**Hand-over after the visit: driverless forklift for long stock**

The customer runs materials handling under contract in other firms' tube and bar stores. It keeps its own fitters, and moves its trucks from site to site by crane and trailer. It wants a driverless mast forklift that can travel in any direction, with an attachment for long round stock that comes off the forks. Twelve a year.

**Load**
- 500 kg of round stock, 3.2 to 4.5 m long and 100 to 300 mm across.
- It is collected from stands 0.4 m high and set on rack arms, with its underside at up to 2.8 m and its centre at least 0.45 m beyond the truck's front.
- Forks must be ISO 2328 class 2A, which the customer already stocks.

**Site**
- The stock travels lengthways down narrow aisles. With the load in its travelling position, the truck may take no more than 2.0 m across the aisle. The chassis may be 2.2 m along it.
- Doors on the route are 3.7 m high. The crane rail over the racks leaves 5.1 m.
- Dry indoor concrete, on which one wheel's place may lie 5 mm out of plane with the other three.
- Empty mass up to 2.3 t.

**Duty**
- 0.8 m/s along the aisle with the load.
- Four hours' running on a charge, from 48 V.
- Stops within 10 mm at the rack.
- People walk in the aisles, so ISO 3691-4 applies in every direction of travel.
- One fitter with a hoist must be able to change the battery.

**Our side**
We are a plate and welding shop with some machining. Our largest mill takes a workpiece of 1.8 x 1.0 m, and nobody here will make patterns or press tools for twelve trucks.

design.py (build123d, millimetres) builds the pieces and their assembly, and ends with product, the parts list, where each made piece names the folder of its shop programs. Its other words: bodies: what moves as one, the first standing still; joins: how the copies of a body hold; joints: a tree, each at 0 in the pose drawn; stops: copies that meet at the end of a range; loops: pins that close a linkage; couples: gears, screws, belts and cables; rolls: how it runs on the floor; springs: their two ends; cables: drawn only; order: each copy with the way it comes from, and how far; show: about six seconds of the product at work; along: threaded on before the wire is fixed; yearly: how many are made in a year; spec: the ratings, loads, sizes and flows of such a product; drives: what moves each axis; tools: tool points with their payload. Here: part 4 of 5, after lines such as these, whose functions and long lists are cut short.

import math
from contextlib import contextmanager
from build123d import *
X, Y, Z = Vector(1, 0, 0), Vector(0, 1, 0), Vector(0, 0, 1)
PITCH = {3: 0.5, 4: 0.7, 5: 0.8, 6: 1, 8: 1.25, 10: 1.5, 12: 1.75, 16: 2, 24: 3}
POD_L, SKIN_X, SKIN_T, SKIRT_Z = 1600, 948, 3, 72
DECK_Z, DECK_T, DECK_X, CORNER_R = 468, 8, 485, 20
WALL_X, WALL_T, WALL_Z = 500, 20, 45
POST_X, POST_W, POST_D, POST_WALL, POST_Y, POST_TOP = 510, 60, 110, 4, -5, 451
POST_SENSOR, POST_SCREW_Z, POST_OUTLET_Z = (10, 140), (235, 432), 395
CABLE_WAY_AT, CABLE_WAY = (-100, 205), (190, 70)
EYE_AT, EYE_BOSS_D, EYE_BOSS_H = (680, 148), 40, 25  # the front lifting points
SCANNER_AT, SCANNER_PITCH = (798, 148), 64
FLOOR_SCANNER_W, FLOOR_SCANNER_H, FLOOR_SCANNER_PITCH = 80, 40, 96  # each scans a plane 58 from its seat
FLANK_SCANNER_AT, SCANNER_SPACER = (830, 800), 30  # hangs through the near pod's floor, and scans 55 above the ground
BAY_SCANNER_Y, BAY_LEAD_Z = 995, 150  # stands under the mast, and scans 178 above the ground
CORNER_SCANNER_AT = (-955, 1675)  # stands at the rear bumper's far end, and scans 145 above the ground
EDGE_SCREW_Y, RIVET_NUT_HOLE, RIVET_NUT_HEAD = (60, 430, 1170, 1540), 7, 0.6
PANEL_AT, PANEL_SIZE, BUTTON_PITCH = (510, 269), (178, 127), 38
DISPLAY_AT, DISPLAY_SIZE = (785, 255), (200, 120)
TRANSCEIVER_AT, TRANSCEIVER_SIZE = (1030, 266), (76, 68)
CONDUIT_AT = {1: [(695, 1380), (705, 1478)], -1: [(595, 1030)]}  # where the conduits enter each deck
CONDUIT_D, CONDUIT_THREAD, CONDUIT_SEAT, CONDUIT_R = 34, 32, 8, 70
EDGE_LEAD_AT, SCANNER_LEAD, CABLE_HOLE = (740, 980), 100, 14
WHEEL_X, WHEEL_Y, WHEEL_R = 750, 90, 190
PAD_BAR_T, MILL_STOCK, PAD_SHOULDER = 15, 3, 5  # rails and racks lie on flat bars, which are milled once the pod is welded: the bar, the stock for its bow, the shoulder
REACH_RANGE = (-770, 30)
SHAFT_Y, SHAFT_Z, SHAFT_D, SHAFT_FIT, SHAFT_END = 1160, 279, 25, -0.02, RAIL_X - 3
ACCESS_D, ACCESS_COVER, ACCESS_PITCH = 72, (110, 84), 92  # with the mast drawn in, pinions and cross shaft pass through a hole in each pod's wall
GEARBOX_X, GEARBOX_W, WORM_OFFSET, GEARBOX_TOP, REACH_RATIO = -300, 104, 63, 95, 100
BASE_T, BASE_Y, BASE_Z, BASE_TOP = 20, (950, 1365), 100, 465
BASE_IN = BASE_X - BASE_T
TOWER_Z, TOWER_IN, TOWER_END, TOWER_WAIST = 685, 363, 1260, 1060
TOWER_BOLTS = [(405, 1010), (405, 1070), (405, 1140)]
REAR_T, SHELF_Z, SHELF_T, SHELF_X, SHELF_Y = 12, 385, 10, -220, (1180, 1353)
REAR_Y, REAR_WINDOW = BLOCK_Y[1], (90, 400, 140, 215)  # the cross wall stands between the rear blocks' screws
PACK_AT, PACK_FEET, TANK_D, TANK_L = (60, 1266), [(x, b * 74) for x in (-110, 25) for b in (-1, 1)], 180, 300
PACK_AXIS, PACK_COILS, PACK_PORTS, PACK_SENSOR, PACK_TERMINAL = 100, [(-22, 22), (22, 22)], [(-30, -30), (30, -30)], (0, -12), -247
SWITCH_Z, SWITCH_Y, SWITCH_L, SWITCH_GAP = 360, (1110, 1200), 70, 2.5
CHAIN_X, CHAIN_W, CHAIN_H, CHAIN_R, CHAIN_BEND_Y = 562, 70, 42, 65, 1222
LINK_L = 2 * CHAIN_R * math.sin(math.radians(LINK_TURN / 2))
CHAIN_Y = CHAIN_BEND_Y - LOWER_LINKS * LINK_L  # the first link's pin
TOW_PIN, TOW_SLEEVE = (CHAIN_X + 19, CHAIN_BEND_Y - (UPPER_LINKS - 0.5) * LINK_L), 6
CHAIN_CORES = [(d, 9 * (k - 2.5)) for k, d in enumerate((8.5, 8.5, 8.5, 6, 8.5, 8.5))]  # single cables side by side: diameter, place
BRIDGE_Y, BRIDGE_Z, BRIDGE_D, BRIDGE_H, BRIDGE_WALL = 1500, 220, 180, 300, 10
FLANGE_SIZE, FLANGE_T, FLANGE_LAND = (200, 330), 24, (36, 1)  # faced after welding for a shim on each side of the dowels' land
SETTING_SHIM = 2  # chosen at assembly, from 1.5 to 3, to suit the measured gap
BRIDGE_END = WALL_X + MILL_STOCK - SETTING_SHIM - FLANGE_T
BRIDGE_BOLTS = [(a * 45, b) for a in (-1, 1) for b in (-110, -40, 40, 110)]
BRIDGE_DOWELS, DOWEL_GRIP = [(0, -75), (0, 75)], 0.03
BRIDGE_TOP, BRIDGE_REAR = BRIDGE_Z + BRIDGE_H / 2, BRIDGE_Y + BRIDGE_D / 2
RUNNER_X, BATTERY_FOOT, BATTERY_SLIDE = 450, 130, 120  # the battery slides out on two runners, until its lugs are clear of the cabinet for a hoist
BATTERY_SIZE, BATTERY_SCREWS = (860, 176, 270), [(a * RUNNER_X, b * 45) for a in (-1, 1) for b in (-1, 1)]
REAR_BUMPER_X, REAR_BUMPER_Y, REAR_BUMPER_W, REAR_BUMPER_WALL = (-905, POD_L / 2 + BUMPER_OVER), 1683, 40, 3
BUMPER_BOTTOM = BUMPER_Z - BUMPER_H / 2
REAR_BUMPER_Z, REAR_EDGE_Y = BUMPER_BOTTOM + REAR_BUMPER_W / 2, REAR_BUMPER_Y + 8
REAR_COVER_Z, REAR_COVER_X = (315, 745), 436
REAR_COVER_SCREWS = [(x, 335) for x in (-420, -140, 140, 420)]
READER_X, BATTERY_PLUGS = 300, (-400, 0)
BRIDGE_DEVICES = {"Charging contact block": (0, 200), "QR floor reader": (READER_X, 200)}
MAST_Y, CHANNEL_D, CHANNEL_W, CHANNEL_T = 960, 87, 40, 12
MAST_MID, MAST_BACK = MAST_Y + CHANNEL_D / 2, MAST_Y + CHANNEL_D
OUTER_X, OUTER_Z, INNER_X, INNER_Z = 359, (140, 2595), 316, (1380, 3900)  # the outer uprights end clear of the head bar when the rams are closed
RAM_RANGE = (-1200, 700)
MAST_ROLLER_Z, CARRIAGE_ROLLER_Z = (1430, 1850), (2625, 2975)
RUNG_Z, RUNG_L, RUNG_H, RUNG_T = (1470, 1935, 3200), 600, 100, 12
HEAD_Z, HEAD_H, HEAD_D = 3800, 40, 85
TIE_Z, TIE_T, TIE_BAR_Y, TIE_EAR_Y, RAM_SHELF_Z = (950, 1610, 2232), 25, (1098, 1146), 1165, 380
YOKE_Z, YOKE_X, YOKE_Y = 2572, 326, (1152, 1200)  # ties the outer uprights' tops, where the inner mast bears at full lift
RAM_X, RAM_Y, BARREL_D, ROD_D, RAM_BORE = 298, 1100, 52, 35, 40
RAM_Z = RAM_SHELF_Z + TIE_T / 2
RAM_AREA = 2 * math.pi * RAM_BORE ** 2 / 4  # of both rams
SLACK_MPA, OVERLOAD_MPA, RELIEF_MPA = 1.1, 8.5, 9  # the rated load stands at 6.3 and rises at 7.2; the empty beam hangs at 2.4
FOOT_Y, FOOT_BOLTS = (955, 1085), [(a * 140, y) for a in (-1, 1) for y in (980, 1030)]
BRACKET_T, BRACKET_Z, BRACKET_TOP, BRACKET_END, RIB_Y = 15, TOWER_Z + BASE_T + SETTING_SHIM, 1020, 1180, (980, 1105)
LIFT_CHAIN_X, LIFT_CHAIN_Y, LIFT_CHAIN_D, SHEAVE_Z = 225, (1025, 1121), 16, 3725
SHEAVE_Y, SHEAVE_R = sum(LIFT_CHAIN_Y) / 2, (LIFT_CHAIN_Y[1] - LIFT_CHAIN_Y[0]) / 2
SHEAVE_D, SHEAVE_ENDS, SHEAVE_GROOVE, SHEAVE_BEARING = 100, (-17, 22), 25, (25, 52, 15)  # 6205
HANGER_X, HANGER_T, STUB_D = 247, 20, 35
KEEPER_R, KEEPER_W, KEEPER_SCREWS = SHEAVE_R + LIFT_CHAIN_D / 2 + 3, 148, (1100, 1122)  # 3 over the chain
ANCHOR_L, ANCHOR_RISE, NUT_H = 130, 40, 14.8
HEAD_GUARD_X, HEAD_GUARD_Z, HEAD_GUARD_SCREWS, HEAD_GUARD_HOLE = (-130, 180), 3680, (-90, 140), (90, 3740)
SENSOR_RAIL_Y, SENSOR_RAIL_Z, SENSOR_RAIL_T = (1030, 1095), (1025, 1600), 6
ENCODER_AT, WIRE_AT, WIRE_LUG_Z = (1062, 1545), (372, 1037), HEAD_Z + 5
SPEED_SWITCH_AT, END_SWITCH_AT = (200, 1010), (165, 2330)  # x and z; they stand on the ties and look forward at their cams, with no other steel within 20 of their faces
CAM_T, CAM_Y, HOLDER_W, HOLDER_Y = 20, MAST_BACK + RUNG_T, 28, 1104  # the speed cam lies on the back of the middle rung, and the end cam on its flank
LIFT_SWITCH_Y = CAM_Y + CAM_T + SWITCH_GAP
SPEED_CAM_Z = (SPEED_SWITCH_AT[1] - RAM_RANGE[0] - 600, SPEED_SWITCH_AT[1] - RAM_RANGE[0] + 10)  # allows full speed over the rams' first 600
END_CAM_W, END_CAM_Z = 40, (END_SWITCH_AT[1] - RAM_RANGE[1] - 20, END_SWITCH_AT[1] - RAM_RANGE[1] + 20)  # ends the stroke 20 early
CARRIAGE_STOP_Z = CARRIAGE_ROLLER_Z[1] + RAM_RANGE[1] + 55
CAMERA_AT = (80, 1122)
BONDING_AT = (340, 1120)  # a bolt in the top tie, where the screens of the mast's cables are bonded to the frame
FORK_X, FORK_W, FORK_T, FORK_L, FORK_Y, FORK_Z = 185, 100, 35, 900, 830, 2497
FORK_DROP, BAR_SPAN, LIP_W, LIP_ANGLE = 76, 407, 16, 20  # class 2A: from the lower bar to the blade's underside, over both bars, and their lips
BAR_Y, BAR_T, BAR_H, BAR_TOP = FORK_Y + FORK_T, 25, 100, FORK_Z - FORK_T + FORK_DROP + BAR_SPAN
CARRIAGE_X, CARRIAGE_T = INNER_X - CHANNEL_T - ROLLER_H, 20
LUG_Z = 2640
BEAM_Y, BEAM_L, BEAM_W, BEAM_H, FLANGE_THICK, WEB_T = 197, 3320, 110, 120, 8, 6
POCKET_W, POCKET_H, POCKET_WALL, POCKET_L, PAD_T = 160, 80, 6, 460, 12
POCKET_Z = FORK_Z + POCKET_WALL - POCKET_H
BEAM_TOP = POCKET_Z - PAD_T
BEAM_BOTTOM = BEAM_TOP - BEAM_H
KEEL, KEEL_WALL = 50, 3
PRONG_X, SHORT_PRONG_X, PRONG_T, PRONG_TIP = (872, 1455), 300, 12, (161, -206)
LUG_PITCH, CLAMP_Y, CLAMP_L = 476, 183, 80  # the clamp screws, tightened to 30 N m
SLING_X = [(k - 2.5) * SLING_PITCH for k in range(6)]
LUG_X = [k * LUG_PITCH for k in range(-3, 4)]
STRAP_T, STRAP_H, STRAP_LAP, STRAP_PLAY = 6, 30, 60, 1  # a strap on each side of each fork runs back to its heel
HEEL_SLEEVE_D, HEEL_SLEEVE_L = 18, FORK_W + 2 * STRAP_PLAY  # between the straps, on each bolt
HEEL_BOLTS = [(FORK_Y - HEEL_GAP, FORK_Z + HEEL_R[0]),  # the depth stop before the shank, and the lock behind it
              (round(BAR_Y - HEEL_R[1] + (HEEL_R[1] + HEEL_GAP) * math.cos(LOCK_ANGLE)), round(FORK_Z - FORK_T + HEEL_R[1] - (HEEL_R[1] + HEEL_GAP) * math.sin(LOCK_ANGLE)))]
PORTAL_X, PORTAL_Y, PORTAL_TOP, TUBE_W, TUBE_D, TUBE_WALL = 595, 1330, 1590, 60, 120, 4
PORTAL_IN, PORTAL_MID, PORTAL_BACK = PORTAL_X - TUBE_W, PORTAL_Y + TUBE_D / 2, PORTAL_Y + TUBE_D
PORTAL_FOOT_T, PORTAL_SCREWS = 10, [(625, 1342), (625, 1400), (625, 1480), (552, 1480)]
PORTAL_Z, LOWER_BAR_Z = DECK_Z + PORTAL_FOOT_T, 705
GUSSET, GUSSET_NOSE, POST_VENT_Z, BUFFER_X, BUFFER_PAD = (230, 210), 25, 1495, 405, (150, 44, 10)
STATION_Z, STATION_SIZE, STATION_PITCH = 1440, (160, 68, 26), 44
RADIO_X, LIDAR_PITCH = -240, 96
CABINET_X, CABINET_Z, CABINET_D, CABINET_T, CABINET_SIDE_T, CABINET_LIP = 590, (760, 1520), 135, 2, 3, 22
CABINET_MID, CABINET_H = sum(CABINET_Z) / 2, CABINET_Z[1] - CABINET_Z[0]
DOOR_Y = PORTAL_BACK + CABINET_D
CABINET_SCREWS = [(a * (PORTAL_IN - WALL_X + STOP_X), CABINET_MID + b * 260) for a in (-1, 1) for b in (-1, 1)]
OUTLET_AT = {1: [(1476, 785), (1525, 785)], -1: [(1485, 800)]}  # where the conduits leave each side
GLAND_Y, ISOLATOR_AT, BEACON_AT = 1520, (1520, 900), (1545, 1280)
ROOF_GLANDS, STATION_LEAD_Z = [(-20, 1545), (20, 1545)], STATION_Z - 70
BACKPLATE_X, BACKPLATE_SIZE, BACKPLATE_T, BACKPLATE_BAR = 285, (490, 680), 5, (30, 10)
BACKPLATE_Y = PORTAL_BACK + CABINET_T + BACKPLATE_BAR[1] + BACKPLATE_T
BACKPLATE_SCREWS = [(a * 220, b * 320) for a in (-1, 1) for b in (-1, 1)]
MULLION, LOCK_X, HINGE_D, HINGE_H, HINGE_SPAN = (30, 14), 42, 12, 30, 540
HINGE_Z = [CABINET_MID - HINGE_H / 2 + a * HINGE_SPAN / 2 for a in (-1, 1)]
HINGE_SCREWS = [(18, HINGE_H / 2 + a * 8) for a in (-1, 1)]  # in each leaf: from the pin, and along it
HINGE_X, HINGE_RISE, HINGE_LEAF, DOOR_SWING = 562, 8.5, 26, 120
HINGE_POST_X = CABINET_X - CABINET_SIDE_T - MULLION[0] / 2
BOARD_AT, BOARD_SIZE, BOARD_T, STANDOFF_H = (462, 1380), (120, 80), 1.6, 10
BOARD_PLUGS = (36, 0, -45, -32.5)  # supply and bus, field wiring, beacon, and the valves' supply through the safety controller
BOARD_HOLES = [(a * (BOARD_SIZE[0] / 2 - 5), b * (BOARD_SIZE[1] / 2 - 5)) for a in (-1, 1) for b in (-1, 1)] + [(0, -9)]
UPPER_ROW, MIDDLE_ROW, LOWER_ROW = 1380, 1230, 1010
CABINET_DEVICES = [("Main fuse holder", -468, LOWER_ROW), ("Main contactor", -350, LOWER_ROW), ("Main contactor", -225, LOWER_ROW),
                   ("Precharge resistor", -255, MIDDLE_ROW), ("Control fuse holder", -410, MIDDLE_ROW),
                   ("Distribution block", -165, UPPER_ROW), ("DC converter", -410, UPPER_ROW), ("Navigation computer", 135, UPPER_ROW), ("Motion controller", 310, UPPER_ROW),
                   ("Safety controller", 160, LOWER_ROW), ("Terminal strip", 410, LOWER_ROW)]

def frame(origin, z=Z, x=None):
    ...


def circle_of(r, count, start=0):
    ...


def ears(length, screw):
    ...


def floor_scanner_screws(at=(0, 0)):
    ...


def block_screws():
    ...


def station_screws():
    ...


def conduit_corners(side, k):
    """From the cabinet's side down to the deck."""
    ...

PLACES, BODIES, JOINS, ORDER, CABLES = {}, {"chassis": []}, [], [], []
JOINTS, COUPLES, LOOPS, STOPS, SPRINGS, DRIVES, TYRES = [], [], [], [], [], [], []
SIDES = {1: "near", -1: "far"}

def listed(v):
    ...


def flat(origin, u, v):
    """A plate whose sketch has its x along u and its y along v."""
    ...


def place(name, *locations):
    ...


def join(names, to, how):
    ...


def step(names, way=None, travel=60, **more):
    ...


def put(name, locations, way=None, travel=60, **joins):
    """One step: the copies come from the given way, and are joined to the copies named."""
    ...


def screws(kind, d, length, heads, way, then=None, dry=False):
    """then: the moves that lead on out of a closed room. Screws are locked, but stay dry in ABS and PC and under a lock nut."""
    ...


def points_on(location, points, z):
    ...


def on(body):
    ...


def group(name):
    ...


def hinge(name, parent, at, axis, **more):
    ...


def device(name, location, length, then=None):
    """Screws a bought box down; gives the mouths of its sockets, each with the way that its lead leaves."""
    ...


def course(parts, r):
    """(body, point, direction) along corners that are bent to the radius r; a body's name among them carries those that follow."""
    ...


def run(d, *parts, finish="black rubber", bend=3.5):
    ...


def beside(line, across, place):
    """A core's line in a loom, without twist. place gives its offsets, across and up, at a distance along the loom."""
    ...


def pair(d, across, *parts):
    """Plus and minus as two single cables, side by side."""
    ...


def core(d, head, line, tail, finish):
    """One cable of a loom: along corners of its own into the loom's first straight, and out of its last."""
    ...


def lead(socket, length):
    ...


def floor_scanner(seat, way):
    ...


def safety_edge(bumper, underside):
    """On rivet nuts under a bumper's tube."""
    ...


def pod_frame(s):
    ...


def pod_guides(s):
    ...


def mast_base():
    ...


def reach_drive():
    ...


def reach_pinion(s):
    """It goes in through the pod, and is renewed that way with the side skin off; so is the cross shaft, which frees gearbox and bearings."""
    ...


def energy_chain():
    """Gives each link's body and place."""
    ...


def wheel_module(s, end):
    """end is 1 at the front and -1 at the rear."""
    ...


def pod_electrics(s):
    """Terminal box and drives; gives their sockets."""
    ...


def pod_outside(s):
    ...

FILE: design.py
def rear_bumper():
    with group("rear bumper"):
        bumper = put("Rear bumper", flat((0, REAR_BUMPER_Y, REAR_BUMPER_Z), Y, Z))
        put("Scanner shelf", Pos(0, 0, BUMPER_BOTTOM - SHELF_T / 2), -Z, weld=bumper)
        safety_edge(bumper, flat((0, REAR_EDGE_Y, BUMPER_BOTTOM), Y, Z))
        floor_scanner(frame((*CORNER_SCANNER_AT, BUMPER_BOTTOM), Z, Y), Z)
        screws("Cap screw", 5, 12, [(*at, BUMPER_BOTTOM + 4) for at in floor_scanner_screws(CORNER_SCANNER_AT)], Z)
    step(["@rear bumper"], Y, 100)
    screws("Cap screw", 8, 20, [(s * RUNNER_X, REAR_BUMPER_Y - REAR_BUMPER_W / 2 + REAR_BUMPER_WALL, REAR_BUMPER_Z) for s in SIDES], Y, [Y * 40])


# ---- Mast
def upright_place(s, x, z):
    return flat((s * x, MAST_MID, z), Y * s, -X * s)


def combined_roller(carrier, seat, s, plate):
    name = f"roller {len(PLACES.get('Roller stub', [])) + 1}"
    stub = place("Roller stub", frame(seat, X * s, Z))
    with on(name):
        step(stub + place("Roller ring", frame(seat, X * s, Z)), X * s, 30)
    join(stub, plate, "weld")  # a plug weld, ground flush where it lies in a track; the ring is taken off for welding and painting
    hinge(name, carrier, seat, X)


def chain_anchor(x, y, z, thickness):
    """In a plate whose middle is at z."""
    top = z + thickness / 2
    with group(f"anchor {len(PLACES.get('Chain anchor', [])) + 1}"):
        put("Chain anchor", Pos(x, y, top + ANCHOR_RISE))
        put("Nut M16", Pos(x, y, top), -Z, ANCHOR_L)
    step([f"@anchor {len(PLACES['Chain anchor'])}"], Z, ANCHOR_L)
    for k in (1, 2):
        put("Nut M16", Pos(x, y, top - thickness - k * NUT_H), -Z, ANCHOR_L - 50)


def outer_mast():
    foot = put("Mast foot", Pos(0, 0, OUTER_Z[0] - BASE_T / 2))
    uprights = put("Outer upright", [upright_place(s, OUTER_X, OUTER_Z[0]) for s in SIDES], Z, weld=foot)
    web = put("Foot web", flat((0, MAST_BACK + RUNG_T + 4 + BRACKET_T / 2, 0), X, Z), Y, weld=foot)
    put("Ram shelf", Pos(0, 0, RAM_SHELF_Z), Y, weld=uprights + web)
    ties = put("Mast tie", [Pos(0, 0, z) for z in TIE_Z], Y, weld=uprights)
    put("Mast yoke", Pos(0, 0, YOKE_Z), Y, weld=uprights)
    for s, upright in zip(SIDES, uprights):
        plate = put("Bracket plate", flat((s * (OUTER_X + BRACKET_T / 2), 0, 0), Y, Z), X * s, weld=[upright])
        seat = put("Bracket foot", flat((0, 0, BRACKET_Z + BASE_T / 2), X * s, Y), X * s, weld=[upright] + plate)
        put("Bracket rib", [flat((s * (OUTER_X + BRACKET_T), y, BRACKET_Z + BASE_T), X * s, Z) for y in RIB_Y], X * s, 80, weld=plate + seat)
    put("Sensor rail", flat((OUTER_X + SENSOR_RAIL_T / 2, 0, 0), Y, Z), X, weld=uprights[:1])
    for name, (x, z), tie in (("Speed switch holder", SPEED_SWITCH_AT, ties[:1]), ("End switch holder", END_SWITCH_AT, ties[-1:])):
        put(name, flat((x, HOLDER_Y + SENSOR_RAIL_T / 2, z), X, Z), Y, 80, weld=tie)
    for s in SIDES:
        barrel = place("Ram barrel", frame((s * RAM_X, RAM_Y, RAM_Z), Z, -X * s))
        with on("inner mast"):
            step(barrel + place("Ram rod", Pos(s * RAM_X, RAM_Y, HEAD_Z)), Z, OUTER_Z[1])
        screws("Hexagon bolt", 16, 45, [(s * RAM_X, RAM_Y, RAM_Z - TIE_T)], -Z)
        put("Burst valve", frame((s * (RAM_X - BARREL_D / 2), RAM_Y, RAM_Z + 36), -X * s), -X * s, 30)
        chain_anchor(s * LIFT_CHAIN_X, LIFT_CHAIN_Y[1], TIE_Z[-1], TIE_T)
    for x, z in (SPEED_SWITCH_AT, END_SWITCH_AT):
        put("Lift switch", frame((x, LIFT_SWITCH_Y, z), -Y), Y, SWITCH_L + 30)
        put("Switch nut", frame((x, HOLDER_Y + SENSOR_RAIL_T, z), Y, X), Y, SWITCH_L)
    screws("Hexagon bolt", 12, 50, [(*BONDING_AT, TIE_Z[-1] + TIE_T / 2)], Z, dry=True)
    put("Lock nut M12", frame((*BONDING_AT, TIE_Z[-1] - TIE_T / 2), -Z, Y), -Z, 40)
    camera, encoder = Pos(*CAMERA_AT, TIE_Z[-1] + TIE_T / 2), frame((OUTER_X + SENSOR_RAIL_T, *ENCODER_AT), X, Z)
    put("Stereo camera", camera, Z)
    screws("Cap screw", 5, 12, points_on(camera, ears(100, 5), 4), Z)
    put("Wire encoder", encoder, X)
    screws("Cap screw", 5, 10, points_on(encoder, ears(70, 5), 4), X)


def inner_mast():
    uprights = put("Inner upright", [upright_place(s, INNER_X, INNER_Z[0]) for s in SIDES])
    rungs = put("Rung", [flat((0, MAST_BACK + RUNG_T / 2, z), Z, Y) for z in RUNG_Z], Y, weld=uprights)
    cam = put("Speed cam", Pos(SPEED_SWITCH_AT[0], CAM_Y + CAM_T / 2, sum(SPEED_CAM_Z) / 2), Y, weld=rungs[1:2])
    put("End cam", Pos(SPEED_SWITCH_AT[0] - (CAM_T + END_CAM_W) / 2, CAM_Y + CAM_T / 2, sum(END_CAM_Z) / 2), Y, weld=cam)
    head = put("Head bar", flat((0, MAST_BACK + HEAD_D / 2, HEAD_Z + HEAD_H / 2), Y, Z), Y, weld=uprights)
    put("Wire lug", Pos(0, 0, WIRE_LUG_Z), X, weld=uprights[:1])
    for s, upright in zip(SIDES, uprights):
        inward, sheave = -X * s, f"{SIDES[s]} sheave"
        put("Carriage stop", flat((s * (INNER_X - CHANNEL_T - BASE_T / 2), MAST_MID, CARRIAGE_STOP_Z), Y, Z), inward, weld=[upright])
        axis = lambda x: frame((s * x, SHEAVE_Y, SHEAVE_Z), inward)
        hanger = put("Sheave hanger", flat((s * (HANGER_X + HANGER_T / 2), 0, 0), Y, Z), Y, 120, weld=head)
        stub = put("Sheave stub", axis(HANGER_X + HANGER_T), inward, 80, weld=hanger)
        for z in MAST_ROLLER_Z:
            combined_roller("inner mast", (s * INNER_X, MAST_MID, z), s, [upright])
        inner_rings = []
        with group(sheave):
            with on(sheave):
                wheel = put("Chain sheave", axis(LIFT_CHAIN_X))
            for x in (LIFT_CHAIN_X + SHEAVE_BEARING[2], LIFT_CHAIN_X):
                inner_rings += place("Sheave bearing inner ring", axis(x))
                with on(sheave):
                    outer_ring = place("Sheave bearing outer ring", axis(x))
                step(inner_rings[-1:] + outer_ring, inward, 50)
                join(outer_ring, wheel, "press")
            with on(sheave):
                put("Bore circlip", axis(LIFT_CHAIN_X - SHEAVE_BEARING[2] - 0.05), inward, 20, snap=wheel)
        step([f"@{sheave}"], inward, 60)
        put("Circlip", axis(LIFT_CHAIN_X - SHEAVE_BEARING[2] - 0.05), inward, 20, snap=stub)
        put("Chain keeper", flat((s * LIFT_CHAIN_X, 0, 0), Y, Z), inward)
        put("Keeper plate", flat((0, 0, HEAD_Z + HEAD_H + HANGER_T / 2), X * s, Y), Z)
        screws("Cap screw", 8, 70, [(s * LIFT_CHAIN_X, y, HEAD_Z + HEAD_H + HANGER_T) for y in KEEPER_SCREWS], Z)
        hinge(sheave, "inner mast", (s * LIFT_CHAIN_X, SHEAVE_Y, SHEAVE_Z), X)
    put("Head guard", frame((0, MAST_BACK + HEAD_D / 2, HEAD_Z), -Z, X), -Z)
    screws("Button screw", 6, 12, [(x, MAST_BACK + HEAD_D / 2, HEAD_Z - CABINET_T) for x in HEAD_GUARD_SCREWS], -Z)


def carriage():
    bars = put("Fork bar", [flat((0, BAR_Y, BAR_TOP), X, Z), flat((0, BAR_Y, BAR_TOP - BAR_SPAN), -X, -Z)])
    for s in SIDES:
        side = put("Carriage side", flat((s * (CARRIAGE_X - CARRIAGE_T / 2), 0, 0), Y, Z), Y, weld=bars)
        put("Anchor lug", flat((0, 0, LUG_Z), X * s, Y), -X * s, weld=side)
        for z in CARRIAGE_ROLLER_Z:
            combined_roller("carriage", (s * CARRIAGE_X, MAST_MID, z), s, side)
        chain_anchor(s * LIFT_CHAIN_X, LIFT_CHAIN_Y[0], LUG_Z, BASE_T)


def beam():
    along = lambda z: flat((0, BEAM_Y, z), Y, Z)
    lower = put("Beam flange", along(BEAM_BOTTOM + FLANGE_THICK / 2))
    web = put("Beam web", along(BEAM_TOP - BEAM_H / 2), Z, weld=lower)
    upper = put("Beam flange", along(BEAM_TOP - FLANGE_THICK / 2), Z, weld=web)
    keel = put("Beam keel", along(BEAM_BOTTOM - KEEL / 2), -Z, weld=lower)
    for way in (-Y, Y):
        across = lambda x, z, y=0: flat(Vector(x, BEAM_Y, z) + way * y, way, Z)
        put("Web stiffener", across(0, BEAM_TOP - BEAM_H / 2), way, 80, weld=web + lower + upper)
        put("Prong", [across(s * x, BEAM_BOTTOM) for s in SIDES for x in PRONG_X], way, 80, weld=lower + keel)
        put("Short prong", [across(s * SHORT_PRONG_X, BEAM_BOTTOM) for s in SIDES], way, 80, weld=lower + keel)
        put("Keel lug", [across(x, BEAM_BOTTOM) for x in LUG_X], way, 80, weld=lower + keel)
        put("Sling eye", [across(x, BEAM_TOP, BEAM_W / 2) for x in SLING_X], way, 30, weld=upper)
    pad = put("Pocket pad", Pos(0, BEAM_Y, BEAM_TOP + PAD_T / 2), Z, weld=upper)
    for s in SIDES:
        pocket = put("Fork pocket", flat((s * FORK_X, BEAM_Y, POCKET_Z + POCKET_H / 2), -X, Z), Z, weld=pad)
        put("Clamp boss", Pos(s * FORK_X, BEAM_Y + CLAMP_Y, POCKET_Z - EYE_BOSS_H), -Z, weld=pocket)
        put("Heel strap", [flat((s * FORK_X + a * (FORK_W / 2 + STRAP_PLAY + STRAP_T / 2), 0, 0), Y, Z) for a in (-1, 1)], Y, 80, weld=pocket)


def lift_move(height, seconds):
    return {"move": {"lift": height, **{f"{side} sheave": round(-math.degrees(height / SHEAVE_R)) for side in SIDES.values()}}, "seconds": seconds}


# ---- Portal frame and cabinet
def portal_frame():
    lower = put("Portal lower bar", frame((0, PORTAL_MID, LOWER_BAR_Z), X, Z))
    posts = {s: put(f"{SIDES[s].capitalize()} portal post", frame((s * (PORTAL_X - TUBE_W / 2), PORTAL_MID, PORTAL_Z), Z, X * s), X * s, weld=lower) for s in SIDES}
    top = put("Portal top bar", frame((0, PORTAL_MID, PORTAL_TOP - TUBE_W / 2), X, Z), Z, 80, weld=posts[1] + posts[-1])
    for s, post in posts.items():
        foot = put("Portal foot", flat((0, 0, DECK_Z + PORTAL_FOOT_T / 2), X * s, Y), -Z, weld=post)
        for z, way, bar in ((LOWER_BAR_Z + TUBE_W / 2, Z, lower), (PORTAL_TOP - TUBE_W, -Z, top)):
            put("Portal gusset", flat((s * PORTAL_IN, PORTAL_Y + 10, z), -X * s, way), -Y, weld=post + bar)
        put("Cabinet bracket", flat((s * (PORTAL_X - 15), PORTAL_BACK, PORTAL_Z), Y, Z), Y, 80, weld=post + foot)
        put("Cabinet lug", [flat((x, PORTAL_BACK - BASE_T / 2, z), X * s, Z) for x, z in CABINET_SCREWS if x * s > 0], Y, weld=post)
        put("Buffer pad", flat((s * BUFFER_X, PORTAL_Y - BUFFER_PAD[2] / 2, LOWER_BAR_Z), X * s, Z), -Y, weld=lower)
        put("Rubber buffer", frame((s * BUFFER_X, PORTAL_Y - BUFFER_PAD[2], TOWER_Z + BASE_T / 2), -Y), -Y, 35)


def fitting(name, seat, way, wall, then):
    """A gland or a conduit's fitting, with its nut behind the wall."""
    across = X if way.Z else Y
    names = put(name, frame(seat, way, across), way, 30)
    put(f"Gland nut M{16 if name == 'Gland M16' else 32}", frame(Vector(seat) - way * wall, -way, across), [-way * 30, *then])
    return names


def cabinet():
    shell = put("Cabinet shell", flat((0, PORTAL_BACK, CABINET_MID), X, -Z))
    put("Backplate bar", [flat((0, PORTAL_BACK + CABINET_T + BACKPLATE_BAR[1] / 2, CABINET_MID + z), Z, Y) for z in sorted({z for _, z in BACKPLATE_SCREWS})], Y, 150, weld=shell)
    for s in SIDES:
        side = put(f"{SIDES[s].capitalize()} cabinet side", flat((s * (CABINET_X - CABINET_SIDE_T / 2), 0, 0), Y, Z), X * s, weld=shell)
        if s > 0:
            put("Blanking plate", flat((CABINET_X - CABINET_SIDE_T - CABINET_T / 2, 0, 0), Y, Z), [-X * 40, Y * 150], weld=side)  # spot welds
        put("Hinge post", frame((s * HINGE_POST_X, DOOR_Y - MULLION[1] / 2, CABINET_MID), Z, X * s), Y, 30, weld=side)
    put("Mullion", Pos(0, DOOR_Y - MULLION[1] / 2, CABINET_MID), Y, 30, weld=shell)


def cabinet_electrics():
    """Gives the sockets of each box in the cabinet, from the far side to the near."""
    sockets = {}
    for s, side in SIDES.items():
        put("Cable bush", frame((s * (PORTAL_X - TUBE_W / 2), PORTAL_BACK + CABINET_T, STATION_LEAD_Z), Y), [Y * 25, -X * s * 30, Y * 150], press=[f"{side.capitalize()} portal post-1"])
    for s, name in ((-1, "Power backplate"), (1, "Control backplate")):
        with group(name.lower()):
            put(name, flat((s * BACKPLATE_X, BACKPLATE_Y - BACKPLATE_T / 2, CABINET_MID), X, Z))
            for box, x, z in CABINET_DEVICES:
                if x * s > 0:
                    location = flat((x, BACKPLATE_Y, z), X, -Z) if z == LOWER_ROW else flat((x, BACKPLATE_Y, z), -X, Z)
                    sockets.setdefault(box, []).extend(sorted(device(box, location, 8), key=lambda socket: socket[0].X))
            if s > 0:
                board = flat((BOARD_AT[0], BACKPLATE_Y + STANDOFF_H, BOARD_AT[1]), -X, Z)
                put("Standoff", [board * Pos(x, y, -STANDOFF_H) for x, y in BOARD_HOLES], Y, 20)
                put("Interface board", board, Y, 20)
                screws("Cap screw", 3, 6, points_on(board, BOARD_HOLES, BOARD_T), Y)
                sockets["Interface board"] = [(p, -Z) for p in points_on(board, [(x, 2 - BOARD_SIZE[1] / 2) for x in BOARD_PLUGS], BOARD_T + 5)]
        step([f"@{name.lower()}"], Y, 160)
        screws("Cap screw", 6, 12, [(s * BACKPLATE_X + x, BACKPLATE_Y, CABINET_MID + z) for x, z in BACKPLATE_SCREWS], Y)
    isolator, beacon = frame((-CABINET_X, *ISOLATOR_AT), -X, Y), frame((-CABINET_X, *BEACON_AT), -X, Y)
    put("Isolator block", isolator * Pos(0, 0, -CABINET_SIDE_T), [X * 35, Y * 120])
    step(place("Isolator", isolator) + place("Isolator knob", isolator * Pos(0, 0, -4)), -X, 30)
    step(place("Beacon", beacon) + place("Beacon lens", beacon * Pos(0, 0, 2)), -X, 50)
    put("Beacon nut", beacon * Pos(0, 0, -CABINET_SIDE_T - 5), X, 40)
    fitting("Gland M32", (BATTERY_PLUGS[0], GLAND_Y, CABINET_Z[0]), -Z, CABINET_T, [Y * 120])
    fitting("Gland M16", (READER_X, GLAND_Y, CABINET_Z[0]), -Z, CABINET_T, [Y * 120])
    for x, y in ROOF_GLANDS:
        fitting("Gland M16", (x, y, CABINET_Z[1]), Z, CABINET_T, [X * x, Y * 120])
    return sockets


def cabinet_door(s):
    door, lock = f"{SIDES[s]} door", f"{SIDES[s]} lock"
    face, pivot = frame((0, DOOR_Y + CABINET_T, CABINET_MID), -Y, X * s), Vector(s * HINGE_X, DOOR_Y + HINGE_RISE, 0)
    seat = frame((s * LOCK_X, DOOR_Y + CABINET_T, CABINET_MID), Y, -X * s)
    with on(door):
        with group(door):
            leaf = put("Cabinet door", face)
            barrel = place("Lock barrel", seat)
            with on(lock):
                step(barrel + place("Lock plug", seat), Y, 30)
            put("Barrel nut", seat * Pos(0, 0, -CABINET_T - 3), -Y, 30)
            with on(lock):
                put("Lock cam", seat * Pos(0, 0, -18.1), -Y, 10)
                screws("Cap screw", 4, 6, points_on(seat, [(0, 0)], -18.1), -Y)
            for z in HINGE_Z:
                with on("chassis"):
                    pin = place(f"{SIDES[s].capitalize()} hinge pin half", Pos(pivot + Z * z))
                step(pin + place(f"{SIDES[s].capitalize()} hinge socket half", Pos(pivot + Z * z)), Y, 30)
            heads = [Vector(s * (HINGE_X - u), DOOR_Y + CABINET_T + 4, z + up) for z in HINGE_Z for u, up in HINGE_SCREWS]
            screws("Button screw", 5, 12, heads, Y)
            put("Nut M5", [frame((p.X, DOOR_Y, p.Z), -Y, Z) for p in heads], -Y, 20)
        step([f"@{door}"], [X * s * 8.5, Y * 60])
    screws("Button screw", 5, 12, [(s * (HINGE_X + u), DOOR_Y + 4, z - down) for z in HINGE_Z for u, down in HINGE_SCREWS], Y)
    hinge(lock, door, seat.position, Y, range=[0, 90])
    hinge(door, "chassis", pivot + Z * CABINET_MID, -Z * s, range=[0, DOOR_SWING], after={lock: 90})
    STOPS.append({"joint": door, "at": DOOR_SWING, "between": leaf + pin})


def portal_fittings():
    for s in SIDES:
        station = frame((s * PORTAL_X, PORTAL_MID, STATION_Z), X * s, Z)
        buttons = [place(name, station * Pos(k * STATION_PITCH, 0, STATION_SIZE[2]))[0] for k, name in ((1, "Mode selector"), (0, "Emergency stop button"), (-1, "Start button"))]
        step(place("Stop station", station) + buttons, X * s)
        screws("Cap screw", 4, 10, [(s * (PORTAL_X + 5), PORTAL_MID, z) for z in station_screws()], X * s, dry=True)
    lidar = Pos(0, PORTAL_MID, PORTAL_TOP)
    step(place("Navigation lidar", lidar) + place("Navigation lidar window", lidar * Pos(0, 0, 40)), Z)
    screws("Button screw", 4, 8, points_on(lidar, [(a * LIDAR_PITCH / 2, 0) for a in (-1, 1)], 4), Z)
    return device("Radio", flat((RADIO_X, PORTAL_MID, PORTAL_TOP), -X, -Y), 8)[0]


# ---- The whole truck
POD_SOCKETS, DECK_FITTINGS = {}, {}
for s in SIDES:
    with group(f"{SIDES[s]} pod"):
        pod_frame(s)
        pod_guides(s)
        POD_SOCKETS[s] = pod_electrics(s)
        DECK_FITTINGS[s] = [fitting("Conduit fitting", (s * x, y, DECK_Z), Z, DECK_T, [-Z * 190, X * s * 420]) for x, y in CONDUIT_AT[s]]
with on("base"), group("base"):
    BASE_SOCKETS = mast_base()
    REACH_SOCKETS = reach_drive()

with group("bridge"):
    bridge = put("Bridge tube", flat((0, BRIDGE_Y, BRIDGE_Z), Y, Z))
    for s in SIDES:
        flange = put("Bridge flange", flat((s * (BRIDGE_END + FLANGE_T / 2), BRIDGE_Y, BRIDGE_Z), Y * s, Z), X * s, weld=bridge)
        put("Rear cheek", flat((s * RUNNER_X, 0, 0), Y, Z), Y, weld=bridge)
        put("Dowel", [frame((s * BRIDGE_END, BRIDGE_Y + y, BRIDGE_Z + z), X * s) for y, z in BRIDGE_DOWELS], X * s, press=flange)
        put("Bridge shim", [flat((s * (WALL_X + MILL_STOCK - SETTING_SHIM / 2), BRIDGE_Y, BRIDGE_Z), Y * a, Z) for a in (-1, 1)], X * s, 30)
step(["@near pod"])
step(["@bridge"], -X)
screws("Cap screw", 16, 40, [(WALL_X + WALL_T, BRIDGE_Y + y, BRIDGE_Z + z) for y, z in BRIDGE_BOLTS], X)
step(["@base"], [-X * 80, -Y * POD_L])
step(["@far pod"], -X, 100)
screws("Cap screw", 16, 40, [(-WALL_X - WALL_T, BRIDGE_Y + y, BRIDGE_Z + z) for y, z in BRIDGE_BOLTS], -X)
with on("base"):
    for s in SIDES:
        screws("Cap screw", 8, 25, [(s * BASE_IN, y, z) for y, z in block_screws() if y < REAR_Y], -X * s, [-X * s * 270, -Y * 500])
        screws("Cap screw", 8, 25, [(s * BASE_IN, y, z) for y, z in block_screws() if y > REAR_Y], -X * s, [Y * 55, Z * 600])
    pack = Pos(*PACK_AT, SHELF_Z)
    put("Power pack", pack, [Z * 2, -X * 45, Z * 400])
    screws("Cap screw", 8, 16, points_on(pack, PACK_FEET, 8), Z)
    put("Pressure transducer", pack * Pos(*PACK_SENSOR, PACK_AXIS + 65), Z, 80)
for s in SIDES:
    reach_pinion(s)
MOTOR_SOCKETS = {(s, end): wheel_module(s, end) for s in SIDES for end in (1, -1)}

with on("base"):
    with group("outer mast"):
        outer_mast()
    step(["@outer mast"], Z, 700)
    screws("Cap screw", 16, 40, [(x, y, OUTER_Z[0]) for x, y in FOOT_BOLTS], Z, [-Y * 200])
    for s in SIDES:
        put("Bracket shim", flat((0, 0, BRACKET_Z - SETTING_SHIM / 2), X * s, Y), X * s, 100)
        screws("Cap screw", 16, 40, [(s * x, y, BRACKET_Z + BASE_T) for x, y in TOWER_BOLTS], Z, [X * s * 100])
    bay = Pos(0, BAY_SCANNER_Y, BASE_Z + BASE_T)
    floor_scanner(bay, -Y)
    screws("Cap screw", 5, 12, points_on(bay, [(a * FLOOR_SCANNER_PITCH / 2, 0) for a in (-1, 1)], 4), Z, [-Y * 100])
with on("carriage"), group("carriage"):
    carriage()
with on("inner mast"):
    with group("inner mast"):
        inner_mast()
        step(["@carriage"], -Z, 1700)
    step(["@inner mast"], Z, 2600)
    screws("Hexagon bolt", 16, 65, [(s * RAM_X, RAM_Y, HEAD_Z + HEAD_H) for s in SIDES], Z)

CHAIN_LINKS = energy_chain()
put("Battery", Pos(0, BRIDGE_Y, BRIDGE_TOP), Z, 100)
screws("Cap screw", 10, 16, [(x, BRIDGE_Y + y, BRIDGE_TOP + 5) for x, y in BATTERY_SCREWS], Z)
BRIDGE_SOCKETS = {name: device(name, flat((x, BRIDGE_REAR, z), X, -Z), 12)[0] for name, (x, z) in BRIDGE_DEVICES.items()}
with group("portal frame"):
    portal_frame()
step(["@portal frame"], Z, 300)
screws("Cap screw", 8, 20, [(s * x, y, PORTAL_Z) for s in SIDES for x, y in PORTAL_SCREWS], Z)
with group("cabinet"):
    cabinet()
step(["@cabinet"], Y, 200)
screws("Cap screw", 8, 16, [(x, PORTAL_BACK + CABINET_T, z) for x, z in CABINET_SCREWS], Y)
CABINET_SOCKETS = cabinet_electrics()
CONDUITS = {"Near pod conduit": (1, 0), "Mast conduit": (1, 1), "Far pod conduit": (-1, 0)}
for name, (s, k) in CONDUITS.items():
    outlet = fitting("Conduit fitting", (s * CABINET_X, *OUTLET_AT[s][k]), X * s, CABINET_SIDE_T, [-X * s * 10, Z * 25, Y * 150])
    join(step(place(name, Location()), in_place="threaded"), outlet + DECK_FITTINGS[s][k], "press")  # bent into place; the fittings' claws catch in its corrugations
RADIO_SOCKET = portal_fittings()
put("Battery cover", flat((0, BRIDGE_REAR, 0), -X, Z), Y)
screws("Button screw", 6, 12, [(x, BRIDGE_REAR + CABINET_T, z) for x, z in REAR_COVER_SCREWS], Y)
for s in SIDES:
    cabinet_door(s)
    pod_outside(s)
rear_bumper()
with on("carriage"):
    for s in SIDES:
        put("Fork", Pos(s * FORK_X, FORK_Y, FORK_Z), X * s, 200)
        put("Fork pin", Pos(s * FORK_X, BAR_Y + 8.5, BAR_TOP), Z)
    with group("beam"):
        beam()
    step(["@beam"], -Y, FORK_L + 100)
    for s in SIDES:
        width = HEEL_SLEEVE_L + 2 * STRAP_T
        for (y, z), way in zip(HEEL_BOLTS, (-Y, -Z)):
            put("Heel sleeve", frame((s * FORK_X - HEEL_SLEEVE_L / 2, y, z), X), way, 100)
        screws("Hexagon bolt", 12, 130, [(s * (FORK_X + width / 2), y, z) for y, z in HEEL_BOLTS], X * s, dry=True)
        put("Lock nut M12", [frame((s * (FORK_X - width / 2), y, z), -X * s) for y, z in HEEL_BOLTS], -X * s, 30)
        with group(f"{SIDES[s]} clamp screw"):
            screws("Hexagon bolt", 16, CLAMP_L, [(s * FORK_X, BEAM_Y + CLAMP_Y, FORK_Z - FORK_T - CLAMP_L)], -Z, dry=True)
            put("Thin nut M16", frame((s * FORK_X, BEAM_Y + CLAMP_Y, POCKET_Z - EYE_BOSS_H), -Z), Z, CLAMP_L)
        step([f"@{SIDES[s]} clamp screw"], -Z, CLAMP_L)

JOINTS.append({"name": "lift", "type": "slide", "on": "base", "moves": "inner mast", "at": [0, MAST_MID, MAST_ROLLER_Z[1]], "axis": [0, 0, 1], "range": list(RAM_RANGE),
               "after": {"reach": REACH_RANGE[0]}})  # only the lowest part needs the reach, where the beam comes down in front of the pods; with the beam on, the controller stops at -1030
JOINTS.append({"name": "carriage", "type": "slide", "on": "inner mast", "moves": "carriage", "at": [0, MAST_MID, sum(CARRIAGE_ROLLER_Z) / 2], "axis": [0, 0, 1], "range": list(RAM_RANGE)})
COUPLES.append({"follows": "carriage", "drive": "lift", "ratio": 1, "cable": True})  # the two leaf chains, which only pull; the carriage comes down by its weight
DRIVES.append({"joint": "lift", "by": ["Ram barrel-1", "Ram rod-1"], "rated": round(OVERLOAD_MPA * RAM_AREA), "peak": round(RELIEF_MPA * RAM_AREA), "speed": 50,
               "brake": True})  # the figures are those of both rams, and the brake is the seat valve
STOPS.extend({"joint": "lift", "at": at, "between": ["Ram rod-1", "Ram barrel-1"]} for at in RAM_RANGE)


# ---------------------------------------------------------------- Chains, hoses and cables
def lift_lines():
    eye, grey, port_z, valve_x = ANCHOR_RISE + 36, "light grey rubber", SHELF_Z + PACK_AXIS + 90, RAM_X - BARREL_D / 2 - 22
    for s, (x, y) in zip((-1, 1), PACK_PORTS):
        front, rear, top = (s * LIFT_CHAIN_X, LIFT_CHAIN_Y[0]), (s * LIFT_CHAIN_X, LIFT_CHAIN_Y[1]), SHEAVE_Z + SHEAVE_R
        CABLES.append({"d": LIFT_CHAIN_D, "finish": "blackened steel", "through": [
            ["base", [*rear, TIE_Z[-1] + TIE_T / 2 + eye], [0, 0, 1]], ["inner mast", [*rear, SHEAVE_Z], [0, 0, 1]], ["inner mast", [s * LIFT_CHAIN_X, SHEAVE_Y, top], [0, -1, 0]],
            ["inner mast", [*front, SHEAVE_Z], [0, 0, -1]], ["carriage", [*front, LUG_Z + BASE_T / 2 + eye], [0, 0, -1]]]})
        port, rise = (PACK_AT[0] + x, PACK_AT[1] + y), 675 if s < 0 else 640
        run(12, "base", (s * valve_x, RAM_Y, RAM_Z + 36), (s * (valve_x - 40), RAM_Y, RAM_Z + 36), (s * (valve_x - 40), RAM_Y, rise), (*port, rise), (*port, port_z), finish=grey, bend=7)
    run(1, "base", (*WIRE_AT, ENCODER_AT[1] + 35), "inner mast", (*WIRE_AT, WIRE_LUG_Z), finish="stainless steel")


def to(socket, z, y=None):
    """The corners of a lead that comes at the height z, and at the depth y, to a socket that faces up or down."""
    p, way = socket
    return [(p.X, p.Y, z), p] if y is None else [(p.X, y, z), p + way * 25, p]


def base_cables():
    box, drive, pump = BASE_SOCKETS["Mast terminal box"], BASE_SOCKETS["Reach servo drive"], BASE_SOCKETS["Pump controller"]
    behind, riser = SHELF_Y[1] + 11, TIE_EAR_Y + 6

    def down(socket, z):
        return ["base", *to(socket, z)[::-1]]

    def forward(socket, z):
        """Through the cross wall's window."""
        return [*down(socket, z), (socket[0].X, REAR_Y - 35, z)]

    def up_the_mast(socket, x):
        return [*forward(socket, 195), (x, riser + 35, 195), (x, riser, RAM_SHELF_Z - 30)]

    pair(10, Y, *down(box[0], 220), *to(pump[2], 220))
    for d, a, b, z in ((5, box[1], pump[1], 195), (10, box[2], drive[2], 170)):
        run(d, *down(a, z), *to(b, z))
    for d, socket, (mouth, _), x, y, z in ((8, drive[1], REACH_SOCKETS[0], -275, behind - 12, 225), (6, drive[0], REACH_SOCKETS[1], GEARBOX_X, behind, 200)):
        run(d, *down(socket, z), (x, y, z), (mouth.X, y, mouth.Z), mouth)
    terminal = Vector(PACK_AT[0] + PACK_TERMINAL, PACK_AT[1], SHELF_Z + PACK_AXIS + 78)
    pair(10, Y, *down(pump[0], 200), (-130, behind, 200), (-130, behind, 620), (terminal.X, terminal.Y, 620), terminal)
    for socket, (x, y), z in zip(box[3:6], (PACK_COILS[0], PACK_SENSOR, PACK_COILS[1]), (115, 110, 115)):
        mouth = Vector(PACK_AT[0] + x, PACK_AT[1] + y, SHELF_Z + PACK_AXIS + z)
        run(5, *down(socket, 245), (socket[0].X, behind, 245), (socket[0].X, behind, 625), (mouth.X, mouth.Y, 625), mouth)
    run(6, *forward(box[6], BAY_LEAD_Z), (0, FOOT_Y[1] + 30, BAY_LEAD_Z), (0, BAY_SCANNER_Y + FLOOR_SCANNER_W / 2, BAY_LEAD_Z))
    lanes = [RAM_X - 62 + 9 * k for k in range(4)]
    camera = Vector(CAMERA_AT[0], CAMERA_AT[1] + 22, TIE_Z[-1] + 50)
    speed, end = [Vector(x, LIFT_SWITCH_Y + SWITCH_L, z) for x, z in (SPEED_SWITCH_AT, END_SWITCH_AT)]
    for d, socket, lane, mouth in zip((5, 6, 5), box[7:10], lanes, (speed, camera, end)):
        run(d, *up_the_mast(socket, lane), (lane, riser, mouth.Z), (mouth.X, riser, mouth.Z), mouth)
    x, y = OUTER_X + SENSOR_RAIL_T + 16, SENSOR_RAIL_Y[1] - 12
    run(6, *up_the_mast(box[10], lanes[3]), (lanes[3], riser, BRACKET_TOP), (OUTER_X - 20, TIE_BAR_Y[1], BRACKET_TOP + 10), (x, y + 20, BRACKET_TOP + 20), (x, y, BRACKET_TOP + 90), (x, y, ENCODER_AT[1] - 35))
    x = WALL_X - BASE_T - SWITCH_GAP - SWITCH_L
    for socket, y, z in zip(box[11:13], SWITCH_Y, (195, 205)):
        run(4, *forward(socket, z), (x - 14, y, z), (x - 14, y, SWITCH_Z), (x, y, SWITCH_Z))


def outlet_corners(s, k):
    """From inside the cabinet through a conduit, to just above the deck."""
    corners = conduit_corners(s, k)
    return [(s * (CABINET_X - 100), *corners[0][1:]), *corners[1:-1]]


def from_strip(k, x, z):
    """A control cable's corners from the terminal strip, across the cabinet and down to the height z."""
    socket, y, lane = CABINET_SOCKETS["Terminal strip"][k], DOOR_Y - 48, 905 + 12 * (k - 5)
    return [*to(socket, LOWER_ROW + 80)[::-1], (socket[0].X, y + 15, LOWER_ROW + 80), (socket[0].X, y + 15, lane), (x, y, lane), (x, y, z)]


def pod_cables(s):
    (box, drives), (x, y) = POD_SOCKETS[s], CONDUIT_AT[s][0]
    at = lambda x, y, z: Vector(s * x, y, z)
    feed = [at(x, y, 385), at(620, 1110, 385), at(620, 1110, 240)] if s > 0 else [at(x, y, 390), at(620, 1110, 310), at(620, 1110, 240)]
    loom, supply = course([*outlet_corners(s, 0), *feed], CONDUIT_R), CABINET_SOCKETS["Distribution block"][5 if s > 0 else 4][0]
    for a, finish in ((1, "red rubber"), (-1, "black rubber")):
        line, shift = beside(loom, Y, lambda _: (a * 6.1, s * -1.9)), Y * a * 6.1
        end = line[-1][1].Z
        core(12, [supply + shift, (supply.X, supply.Y + shift.Y, line[0][1].Z)], line, [Vector(p) + X * a * 6.1 for p in to(box[12], end)], finish)
    line = beside(loom, Y, lambda _: (0, s * 7.4))
    core(10, from_strip(6 if s > 0 else 5, s * 380, line[0][1].Z), line, to(box[11], line[-1][1].Z), "grey rubber")
    for end, drive, (supply, bus) in ((1, drives[0], box[3:5]), (-1, drives[1][::-1], box[8:6:-1])):
        arm, motor = MOTOR_SOCKETS[s, end]
        for d, socket, (mouth, _), x, z in ((10, drive[0], motor[0], 860, 320), (6, drive[1], motor[1], 830, 290)):
            p = socket[0]
            run(d, p, at(x, p.Y, p.Z), at(x, p.Y, z), arm, (mouth.X, mouth.Y, z), mouth)
        for d, socket, terminal, x, z in ((10, drive[2], supply, 730, 200), (6, drive[3], bus, 700, 170)):
            p = socket[0]
            run(d, p, at(x, p.Y, p.Z), at(x, p.Y, z), *to(terminal, z))
    x, middle = POST_X + POST_SENSOR[0], POST_Y + POST_D / 2
    run(4, at(x, POST_Y, POST_SENSOR[1]), at(x, middle, POST_SENSOR[1]), at(x, middle, POST_OUTLET_Z), at(590, middle, POST_OUTLET_Z), at(590, 420, POST_OUTLET_Z), at(590, 420, 305), *to(box[0], 305))
    (x, y), rail = EDGE_LEAD_AT, BUMPER_BOTTOM - RIVET_NUT_HEAD - 4
    run(5, at(SKIN_X + 12, y, rail), at(SKIN_X + 12, y, SKIRT_Z - 5), at(x + 70, y, SKIRT_Z - 5), at(x + 35, y, SKIRT_Z - 18), at(x, y, SKIRT_Z - 18), at(x, y, 205), *to(box[10], 205), bend=3.1)
    if s < 0:
        (x, y), way, front, drop = CORNER_SCANNER_AT, WHEEL_R + CABLE_WAY_AT[1], REAR_BUMPER_Y - 45, SHAFT_Y - ACCESS_PITCH
        starts = [[(x + FLOOR_SCANNER_W / 2, y - 25, REAR_BUMPER_Z), (x + 120, y - 25, REAR_BUMPER_Z), at(565, front, REAR_BUMPER_Z), at(565, front, way)],
                  [at(550, REAR_EDGE_Y, rail), at(550, REAR_EDGE_Y, rail - 18), at(550, front, rail - 18), at(550, front, way)]]
        for d, start, socket, x, z in zip((6, 5), starts, (box[6], box[9]), (585, 572), (275, 290)):
            run(d, *start, at(x, POD_L - 150, way), at(x, drop, way), at(x, drop, z), *to(socket, z))
        return
    x, y = SCANNER_AT
    hole = y + SCANNER_LEAD
    run(6, (x, y + 25, DECK_Z + 14), (x, y + 38, DECK_Z + 14), (x, hole - 38, DECK_Z + 36), (x, hole, DECK_Z + 36), (x, hole, 400), (690, hole + 30, 400), (660, hole + 300, 400), (660, hole + 300, 290),
        *to(box[1], 290), bend=3)
    x, y = FLANK_SCANNER_AT
    run(6, (x - FLOOR_SCANNER_W / 2, y, 95), (x - 70, y, 95), (x - 70, y, 225), *to(box[6], 225))
    backs = [(SKIN_X + SKIN_T - 30, PANEL_AT), (SKIN_X - 14, DISPLAY_AT), (SKIN_X - 14, TRANSCEIVER_AT)]
    for (x, (y, z)), socket, lane in zip(backs, (box[2], box[5], box[9]), (360, 255, 360)):
        run(5, (x, y, z), *([(885, y, z), (885, y, lane), (640, y, lane), (640, y, 275)] if lane != z else []), *to(socket, 275 if lane != z else z))
    x, (y, z) = backs[0]
    for k in (-1, 1):
        run(3, (x, y + k * BUTTON_PITCH, z), (x - 14, y + k * BUTTON_PITCH, z), (x - 14, y + k * 5, z), (x, y + k * 5, z))


def mast_trunk():
    """Six single cables: a round bundle about the thinnest in the conduit and on the base, and side by side in the energy chain."""
    (x, y), low, tow, turn = CONDUIT_AT[1][1], DECK_Z + CHAIN_H / 2, TOW_PIN[1] - LINK_L / 2, CHAIN_Y - 60
    high, under, floor = low + 2 * CHAIN_R, low - 92, 170
    box, block_sockets, camera = BASE_SOCKETS["Mast terminal box"], CABINET_SOCKETS["Distribution block"], CABINET_SOCKETS["Navigation computer"][3]
    back = course([(CHAIN_X, CHAIN_Y, low), (CHAIN_X, turn, low), (CHAIN_X, turn, under), (CHAIN_X, 610, under), (650, 730, under), (660, 1000, 420), (660, 1330, 396), (x, y, 396), *outlet_corners(1, 1)[::-1]], CONDUIT_R)
    onward = course(["base", (CHAIN_X, tow, high), (CHAIN_X, tow - 85, high), (479, tow - 85, 525), (479, 1090, 525), (382, 1090, 525), (382, 1090, floor), (360, 1230, floor)], CONDUIT_R)
    bundle = circle_of(7.4, 5, 18)
    power = lambda k, a: [block_sockets[k][0] + X * a * 4.4, *[Vector(p) + Vector(a * 4.4, 0, 9 * (k - 6) + a * 4.4) for p in (to(block_sockets[k], 870)[0], (60, DOOR_Y - 30, 870), (380, DOOR_Y - 30, 790))]]
    cores = [(bundle[2], power(6, 1), 13, 1, "red rubber"), (bundle[3], power(6, -1), 13, -1, "black rubber"), (bundle[1], from_strip(7, 420, 790), 15, 0, "grey rubber"),
             ((0, 0), [*to(camera, 1190, DOOR_Y - 22)[::-1], (345, DOOR_Y - 22, 1190), (345, DOOR_Y - 22, 805)], 16, 0, "green rubber"),
             (bundle[4], power(7, 1), 14, 1, "red rubber"), (bundle[0], power(7, -1), 14, -1, "black rubber")]
    for (d, in_row), ((u, v), head, k, a, finish) in zip(CHAIN_CORES, cores):
        gathering = lambda start: lambda distance: (in_row, 0) if distance < start else (u, v)
        line = [(body, p, -way) for body, p, way in beside(back, X, gathering(250))[::-1]]
        line += [(body, (pin * Pos(in_row, LINK_L / 2, 0)).position, Plane(pin).y_dir) for body, pin in CHAIN_LINKS[1:]] + beside(onward, X, gathering(450))
        core(d, head, line, [Vector(p) + X * a * 4.4 for p in to(box[k], line[-1][1].Z)], finish)


def cabinet_cables():
    fuse, contactors, block, converter = [CABINET_SOCKETS[name] for name in ("Main fuse holder", "Main contactor", "Distribution block", "DC converter")]
    computer, motion, safety, strip, board = [CABINET_SOCKETS[name] for name in ("Navigation computer", "Motion controller", "Safety controller", "Terminal strip", "Interface board")]
    front = DOOR_Y - 32

    def link(d, a, b, z, y=None, **more):
        run(d, *to(a, z, y)[::-1], *to(b, z, y), **more)

    red, plug, (y, z) = "red rubber", Vector(BATTERY_PLUGS[0], GLAND_Y, BRIDGE_TOP + BATTERY_SIZE[2] + 25), ISOLATOR_AT
    back = CABINET_X - CABINET_SIDE_T - 50
    control_fuse, resistor = CABINET_SOCKETS["Control fuse holder"], CABINET_SOCKETS["Precharge resistor"]
    run(12, plug - X * 6.2, (plug.X - 6.2, y, z), (plug.X - 6.2, front, z + 60), (plug.X - 6.2, front, 1085), *to(fuse[1], 1085), finish=red)
    run(12, plug + X * 6.2, (plug.X + 6.2, y, z - 20), *to(block[3], z - 20))
    run(12, (-back - 28, y, z + 35), (-back - 28, y, 1095), *to(fuse[0], 1095), finish=red)
    run(12, (-back, y, z), (-back + 60, y, z), (-back + 70, front - 8, z + 90), (-back + 70, front - 8, 1125), *to(contactors[0], 1125), finish=red)
    link(12, contactors[2], contactors[3], 1100, finish=red)
    run(12, contactors[5][0], *lead(block[2], 200)[::-1], finish=red)
    for socket, (stud, _) in ((resistor[0], contactors[3]), (resistor[1], contactors[5]), (control_fuse[1], contactors[0])):
        run(5, *lead(socket, 40), stud + Vector(-5, -12, 60), stud + Vector(-5, -7, 0), finish=red)
    link(5, control_fuse[0], converter[0], 1180, finish=red)
    link(5, block[0], converter[2], 1285)
    for a, b, z in ((converter[1], strip[0], 1200), (block[1], safety[3], 1215), (contactors[1], safety[2], 1135), (contactors[4], safety[1], 1120)):
        link(7, a, b, z, front)
    for a, b, z in ((computer[5], motion[0], 1280), (motion[3], board[0], 1285)):
        link(6, a, b, z)
    for a, b, z, y in ((computer[4], strip[2], 1245, 1520), (motion[2], strip[3], 1230, 1508), (motion[1], safety[5], 1180, 1520), (board[1], strip[4], 1200, 1490), (safety[6], strip[1], 1125, 1530)):
        link(6, a, b, z, y)
    link(6, safety[7], board[3], 1140, 1515)  # the valves' 24 V, to the two relay contacts and back, with an earthed screen round each core
    for s, socket, z in ((1, safety[4], 1160), (-1, safety[0], 1150)):
        x = s * (PORTAL_X - TUBE_W / 2)
        run(6, (s * PORTAL_X, PORTAL_MID, STATION_Z), (x, PORTAL_MID, STATION_Z), (x, PORTAL_MID, STATION_LEAD_Z), (x, PORTAL_BACK + 40, STATION_LEAD_Z), (x, PORTAL_BACK + 40, z), (x - s * 90, front, z), *to(socket, z, front))
    run(5, (30 - CABINET_X, *BEACON_AT), (-440, *BEACON_AT), (-300, front + 10, 1260), *to(board[2], 1260, front + 10))
    lidar = (Vector(0, PORTAL_MID + 40, PORTAL_TOP + 20), Y)
    for (p, _), (x, y), socket, z in zip((RADIO_SOCKET, lidar), ROOF_GLANDS, (computer[1], computer[0]), (1250, 1275)):
        run(6, p, p + Y * 45, (x, y, p.Z), (x, y, z), *to(socket, z))
    p, z = BRIDGE_SOCKETS["QR floor reader"][0], REAR_COVER_Z[1] - 60
    run(6, p, (p.X, p.Y, z), (p.X, GLAND_Y, z), (p.X, GLAND_Y, 1170), *to(computer[2], 1170))
    p = BRIDGE_SOCKETS["Charging contact block"][0]
    pair(12, X, p, (p.X, p.Y, z + 30), (p.X, GLAND_Y, z + 30), (p.X, GLAND_Y, plug.Z))


lift_lines()
base_cables()
mast_trunk()
cabinet_cables()
for s in SIDES:
    pod_cables(s)


# ---------------------------------------------------------------- What each piece is
BLUE, RED, YELLOW, BLACK, BROWN, GREY = "#22386b paint", "#b5202a paint", "#e8a817 paint", "#1f2021 paint", "#332a28 paint", "#6a6d68 paint"
S235, S355, C45, BRIGHT, ZINC = "mild steel S235", "structural steel S355", "steel C45", "bright steel", "zinc steel"
MADE = [
    (S355, BLUE, ["Near pod wall", "Far pod wall"]),
    (S235, BLUE, ["Pod post", "Post cap", "Post strip", "Bulkhead", "Spring plate", "Spring seat", "Near pod floor", "Far pod floor", "Top angle", "Bottom angle", "Near deck", "Far deck", "Eye bolt boss", "Lifting block", "Stop block",
                  "Switch flag", "Rail pad", "Rack pad", "Access cover", "Near side skin", "Far side skin", "Left wheel guard", "Right wheel guard", "Lid", "Chain bracket"]),
    (S355, BLUE, ["Bridge tube", "Bridge flange", "Rear cheek", "Swing arm", "Pivot boss"]),
    (C45, "blackened steel", ["Bearing housing", "Bearing cover", "Wheel hub", "Stop pin"]),
    ("alloy steel 42CrMo4", "blackened steel", ["Pivot pin"]),
    (C45, BRIGHT, ["Cross shaft"]),
    ("alloy steel 42CrMo4", "ground steel", ["Axle"]),
    (C45, ZINC, ["Chain sheave"]),
    (S235, ZINC, ["End washer", "Bridge shim", "Bracket shim", "Control backplate", "Power backplate"]),
    (S235, "#e4e4e0 paint", ["Button plate"]),
    (S235, RED, ["Sensor rail", "Speed switch holder", "End switch holder", "Scanner shelf", "Wire lug", "Pump shelf", "Torque arm", "Torque lug", "Base rear", "Stop lug", "Pinion guard", "Speed cam", "End cam", "Carriage stop"]),
    (S355, RED, ["Near base side", "Far base side", "Base floor", "Tower rib", "Tower cap", "Mast foot", "Foot web", "Ram shelf", "Mast tie", "Mast yoke", "Outer upright", "Bracket plate", "Bracket foot", "Bracket rib",
                 "Inner upright", "Rung", "Head bar", "Sheave hanger", "Sheave stub", "Bumper tube", "Rear bumper"]),
    (S235, GREY, ["Head guard"]),
    (S235, BLACK, ["Hub cap", "Chain keeper", "Keeper plate", "Heel strap", "Fork pocket", "Pocket pad", "Clamp boss", "Beam keel", "Prong", "Short prong", "Keel lug"]),
    (S355, BLACK, ["Fork bar", "Carriage side", "Anchor lug", "Sling eye"]),
    (S235, BROWN, ["Beam flange", "Beam web", "Web stiffener"]),
    (S235, YELLOW, ["Near portal post", "Far portal post", "Portal top bar", "Portal lower bar", "Portal gusset", "Portal foot", "Cabinet bracket", "Buffer pad", "Cabinet shell",
                    "Near cabinet side", "Far cabinet side", "Cabinet lug", "Mullion", "Hinge post", "Backplate bar", "Blanking plate", "Cabinet door", "Battery cover"]),
    ("FR4", "green plastic", ["Interface board"]),
]
SHARED = {"Eye bolt boss": "threaded_boss", "Clamp boss": "threaded_boss", "Stop block": "tapped_block", "Cabinet lug": "tapped_block", "Switch flag": "plain_block", "Carriage stop": "plain_block"}
PIECES = {name: {"folder": SHARED.get(name, name.lower().replace(" ", "_")), "material": material, "finish": finish} for material, finish, names in MADE for name in names}
STANDARDS = {"Cap screw": "ISO4762", "Button screw": "ISO7380", "Hexagon bolt": "ISO4017", "Set screw": "ISO4026", "Nut": "ISO4032", "Thin nut": "ISO4035", "Lock nut": "ISO7040"}
for name in PLACES:
    kind, _, size = name.removesuffix(" with thread lock").rpartition(" ")
    if kind in STANDARDS:
        PIECES[name] = {"bought": f"{STANDARDS[kind]} {size}"}
PIECES.update({"Dowel": {"bought": "ISO2338 16x40"}, "Clinch nut": {"bought": "CLINCH M6"}, "Sheave bearing inner ring": {"bought": "BEARING 6205"}, "Sheave bearing outer ring": {"bought": "BEARING 6205"}})


def thread(male, d, start, end, pitch=None):
    return {"male": male, "d": d, "pitch": pitch or PITCH[d], "from": listed(start), "to": listed(end)}


def tapped(d, points, z0, z1, pitch=None):
    return [thread(False, d, (x, y, z0), (x, y, z1), pitch) for x, y in points]


def stud(d, length, pitch=None):
    return [thread(True, d, (0, 0, 0), (0, 0, -length), pitch)]


def buy(sold_as, *parts):
    """Each part: its name, material, finish, grams and, if it has any, threads."""
    for name, material, finish, grams, *threads in parts:
        PIECES[name] = {"bought": sold_as, "material": material, "finish": finish, "grams": grams, **({"threads": threads[0]} if threads else {})}
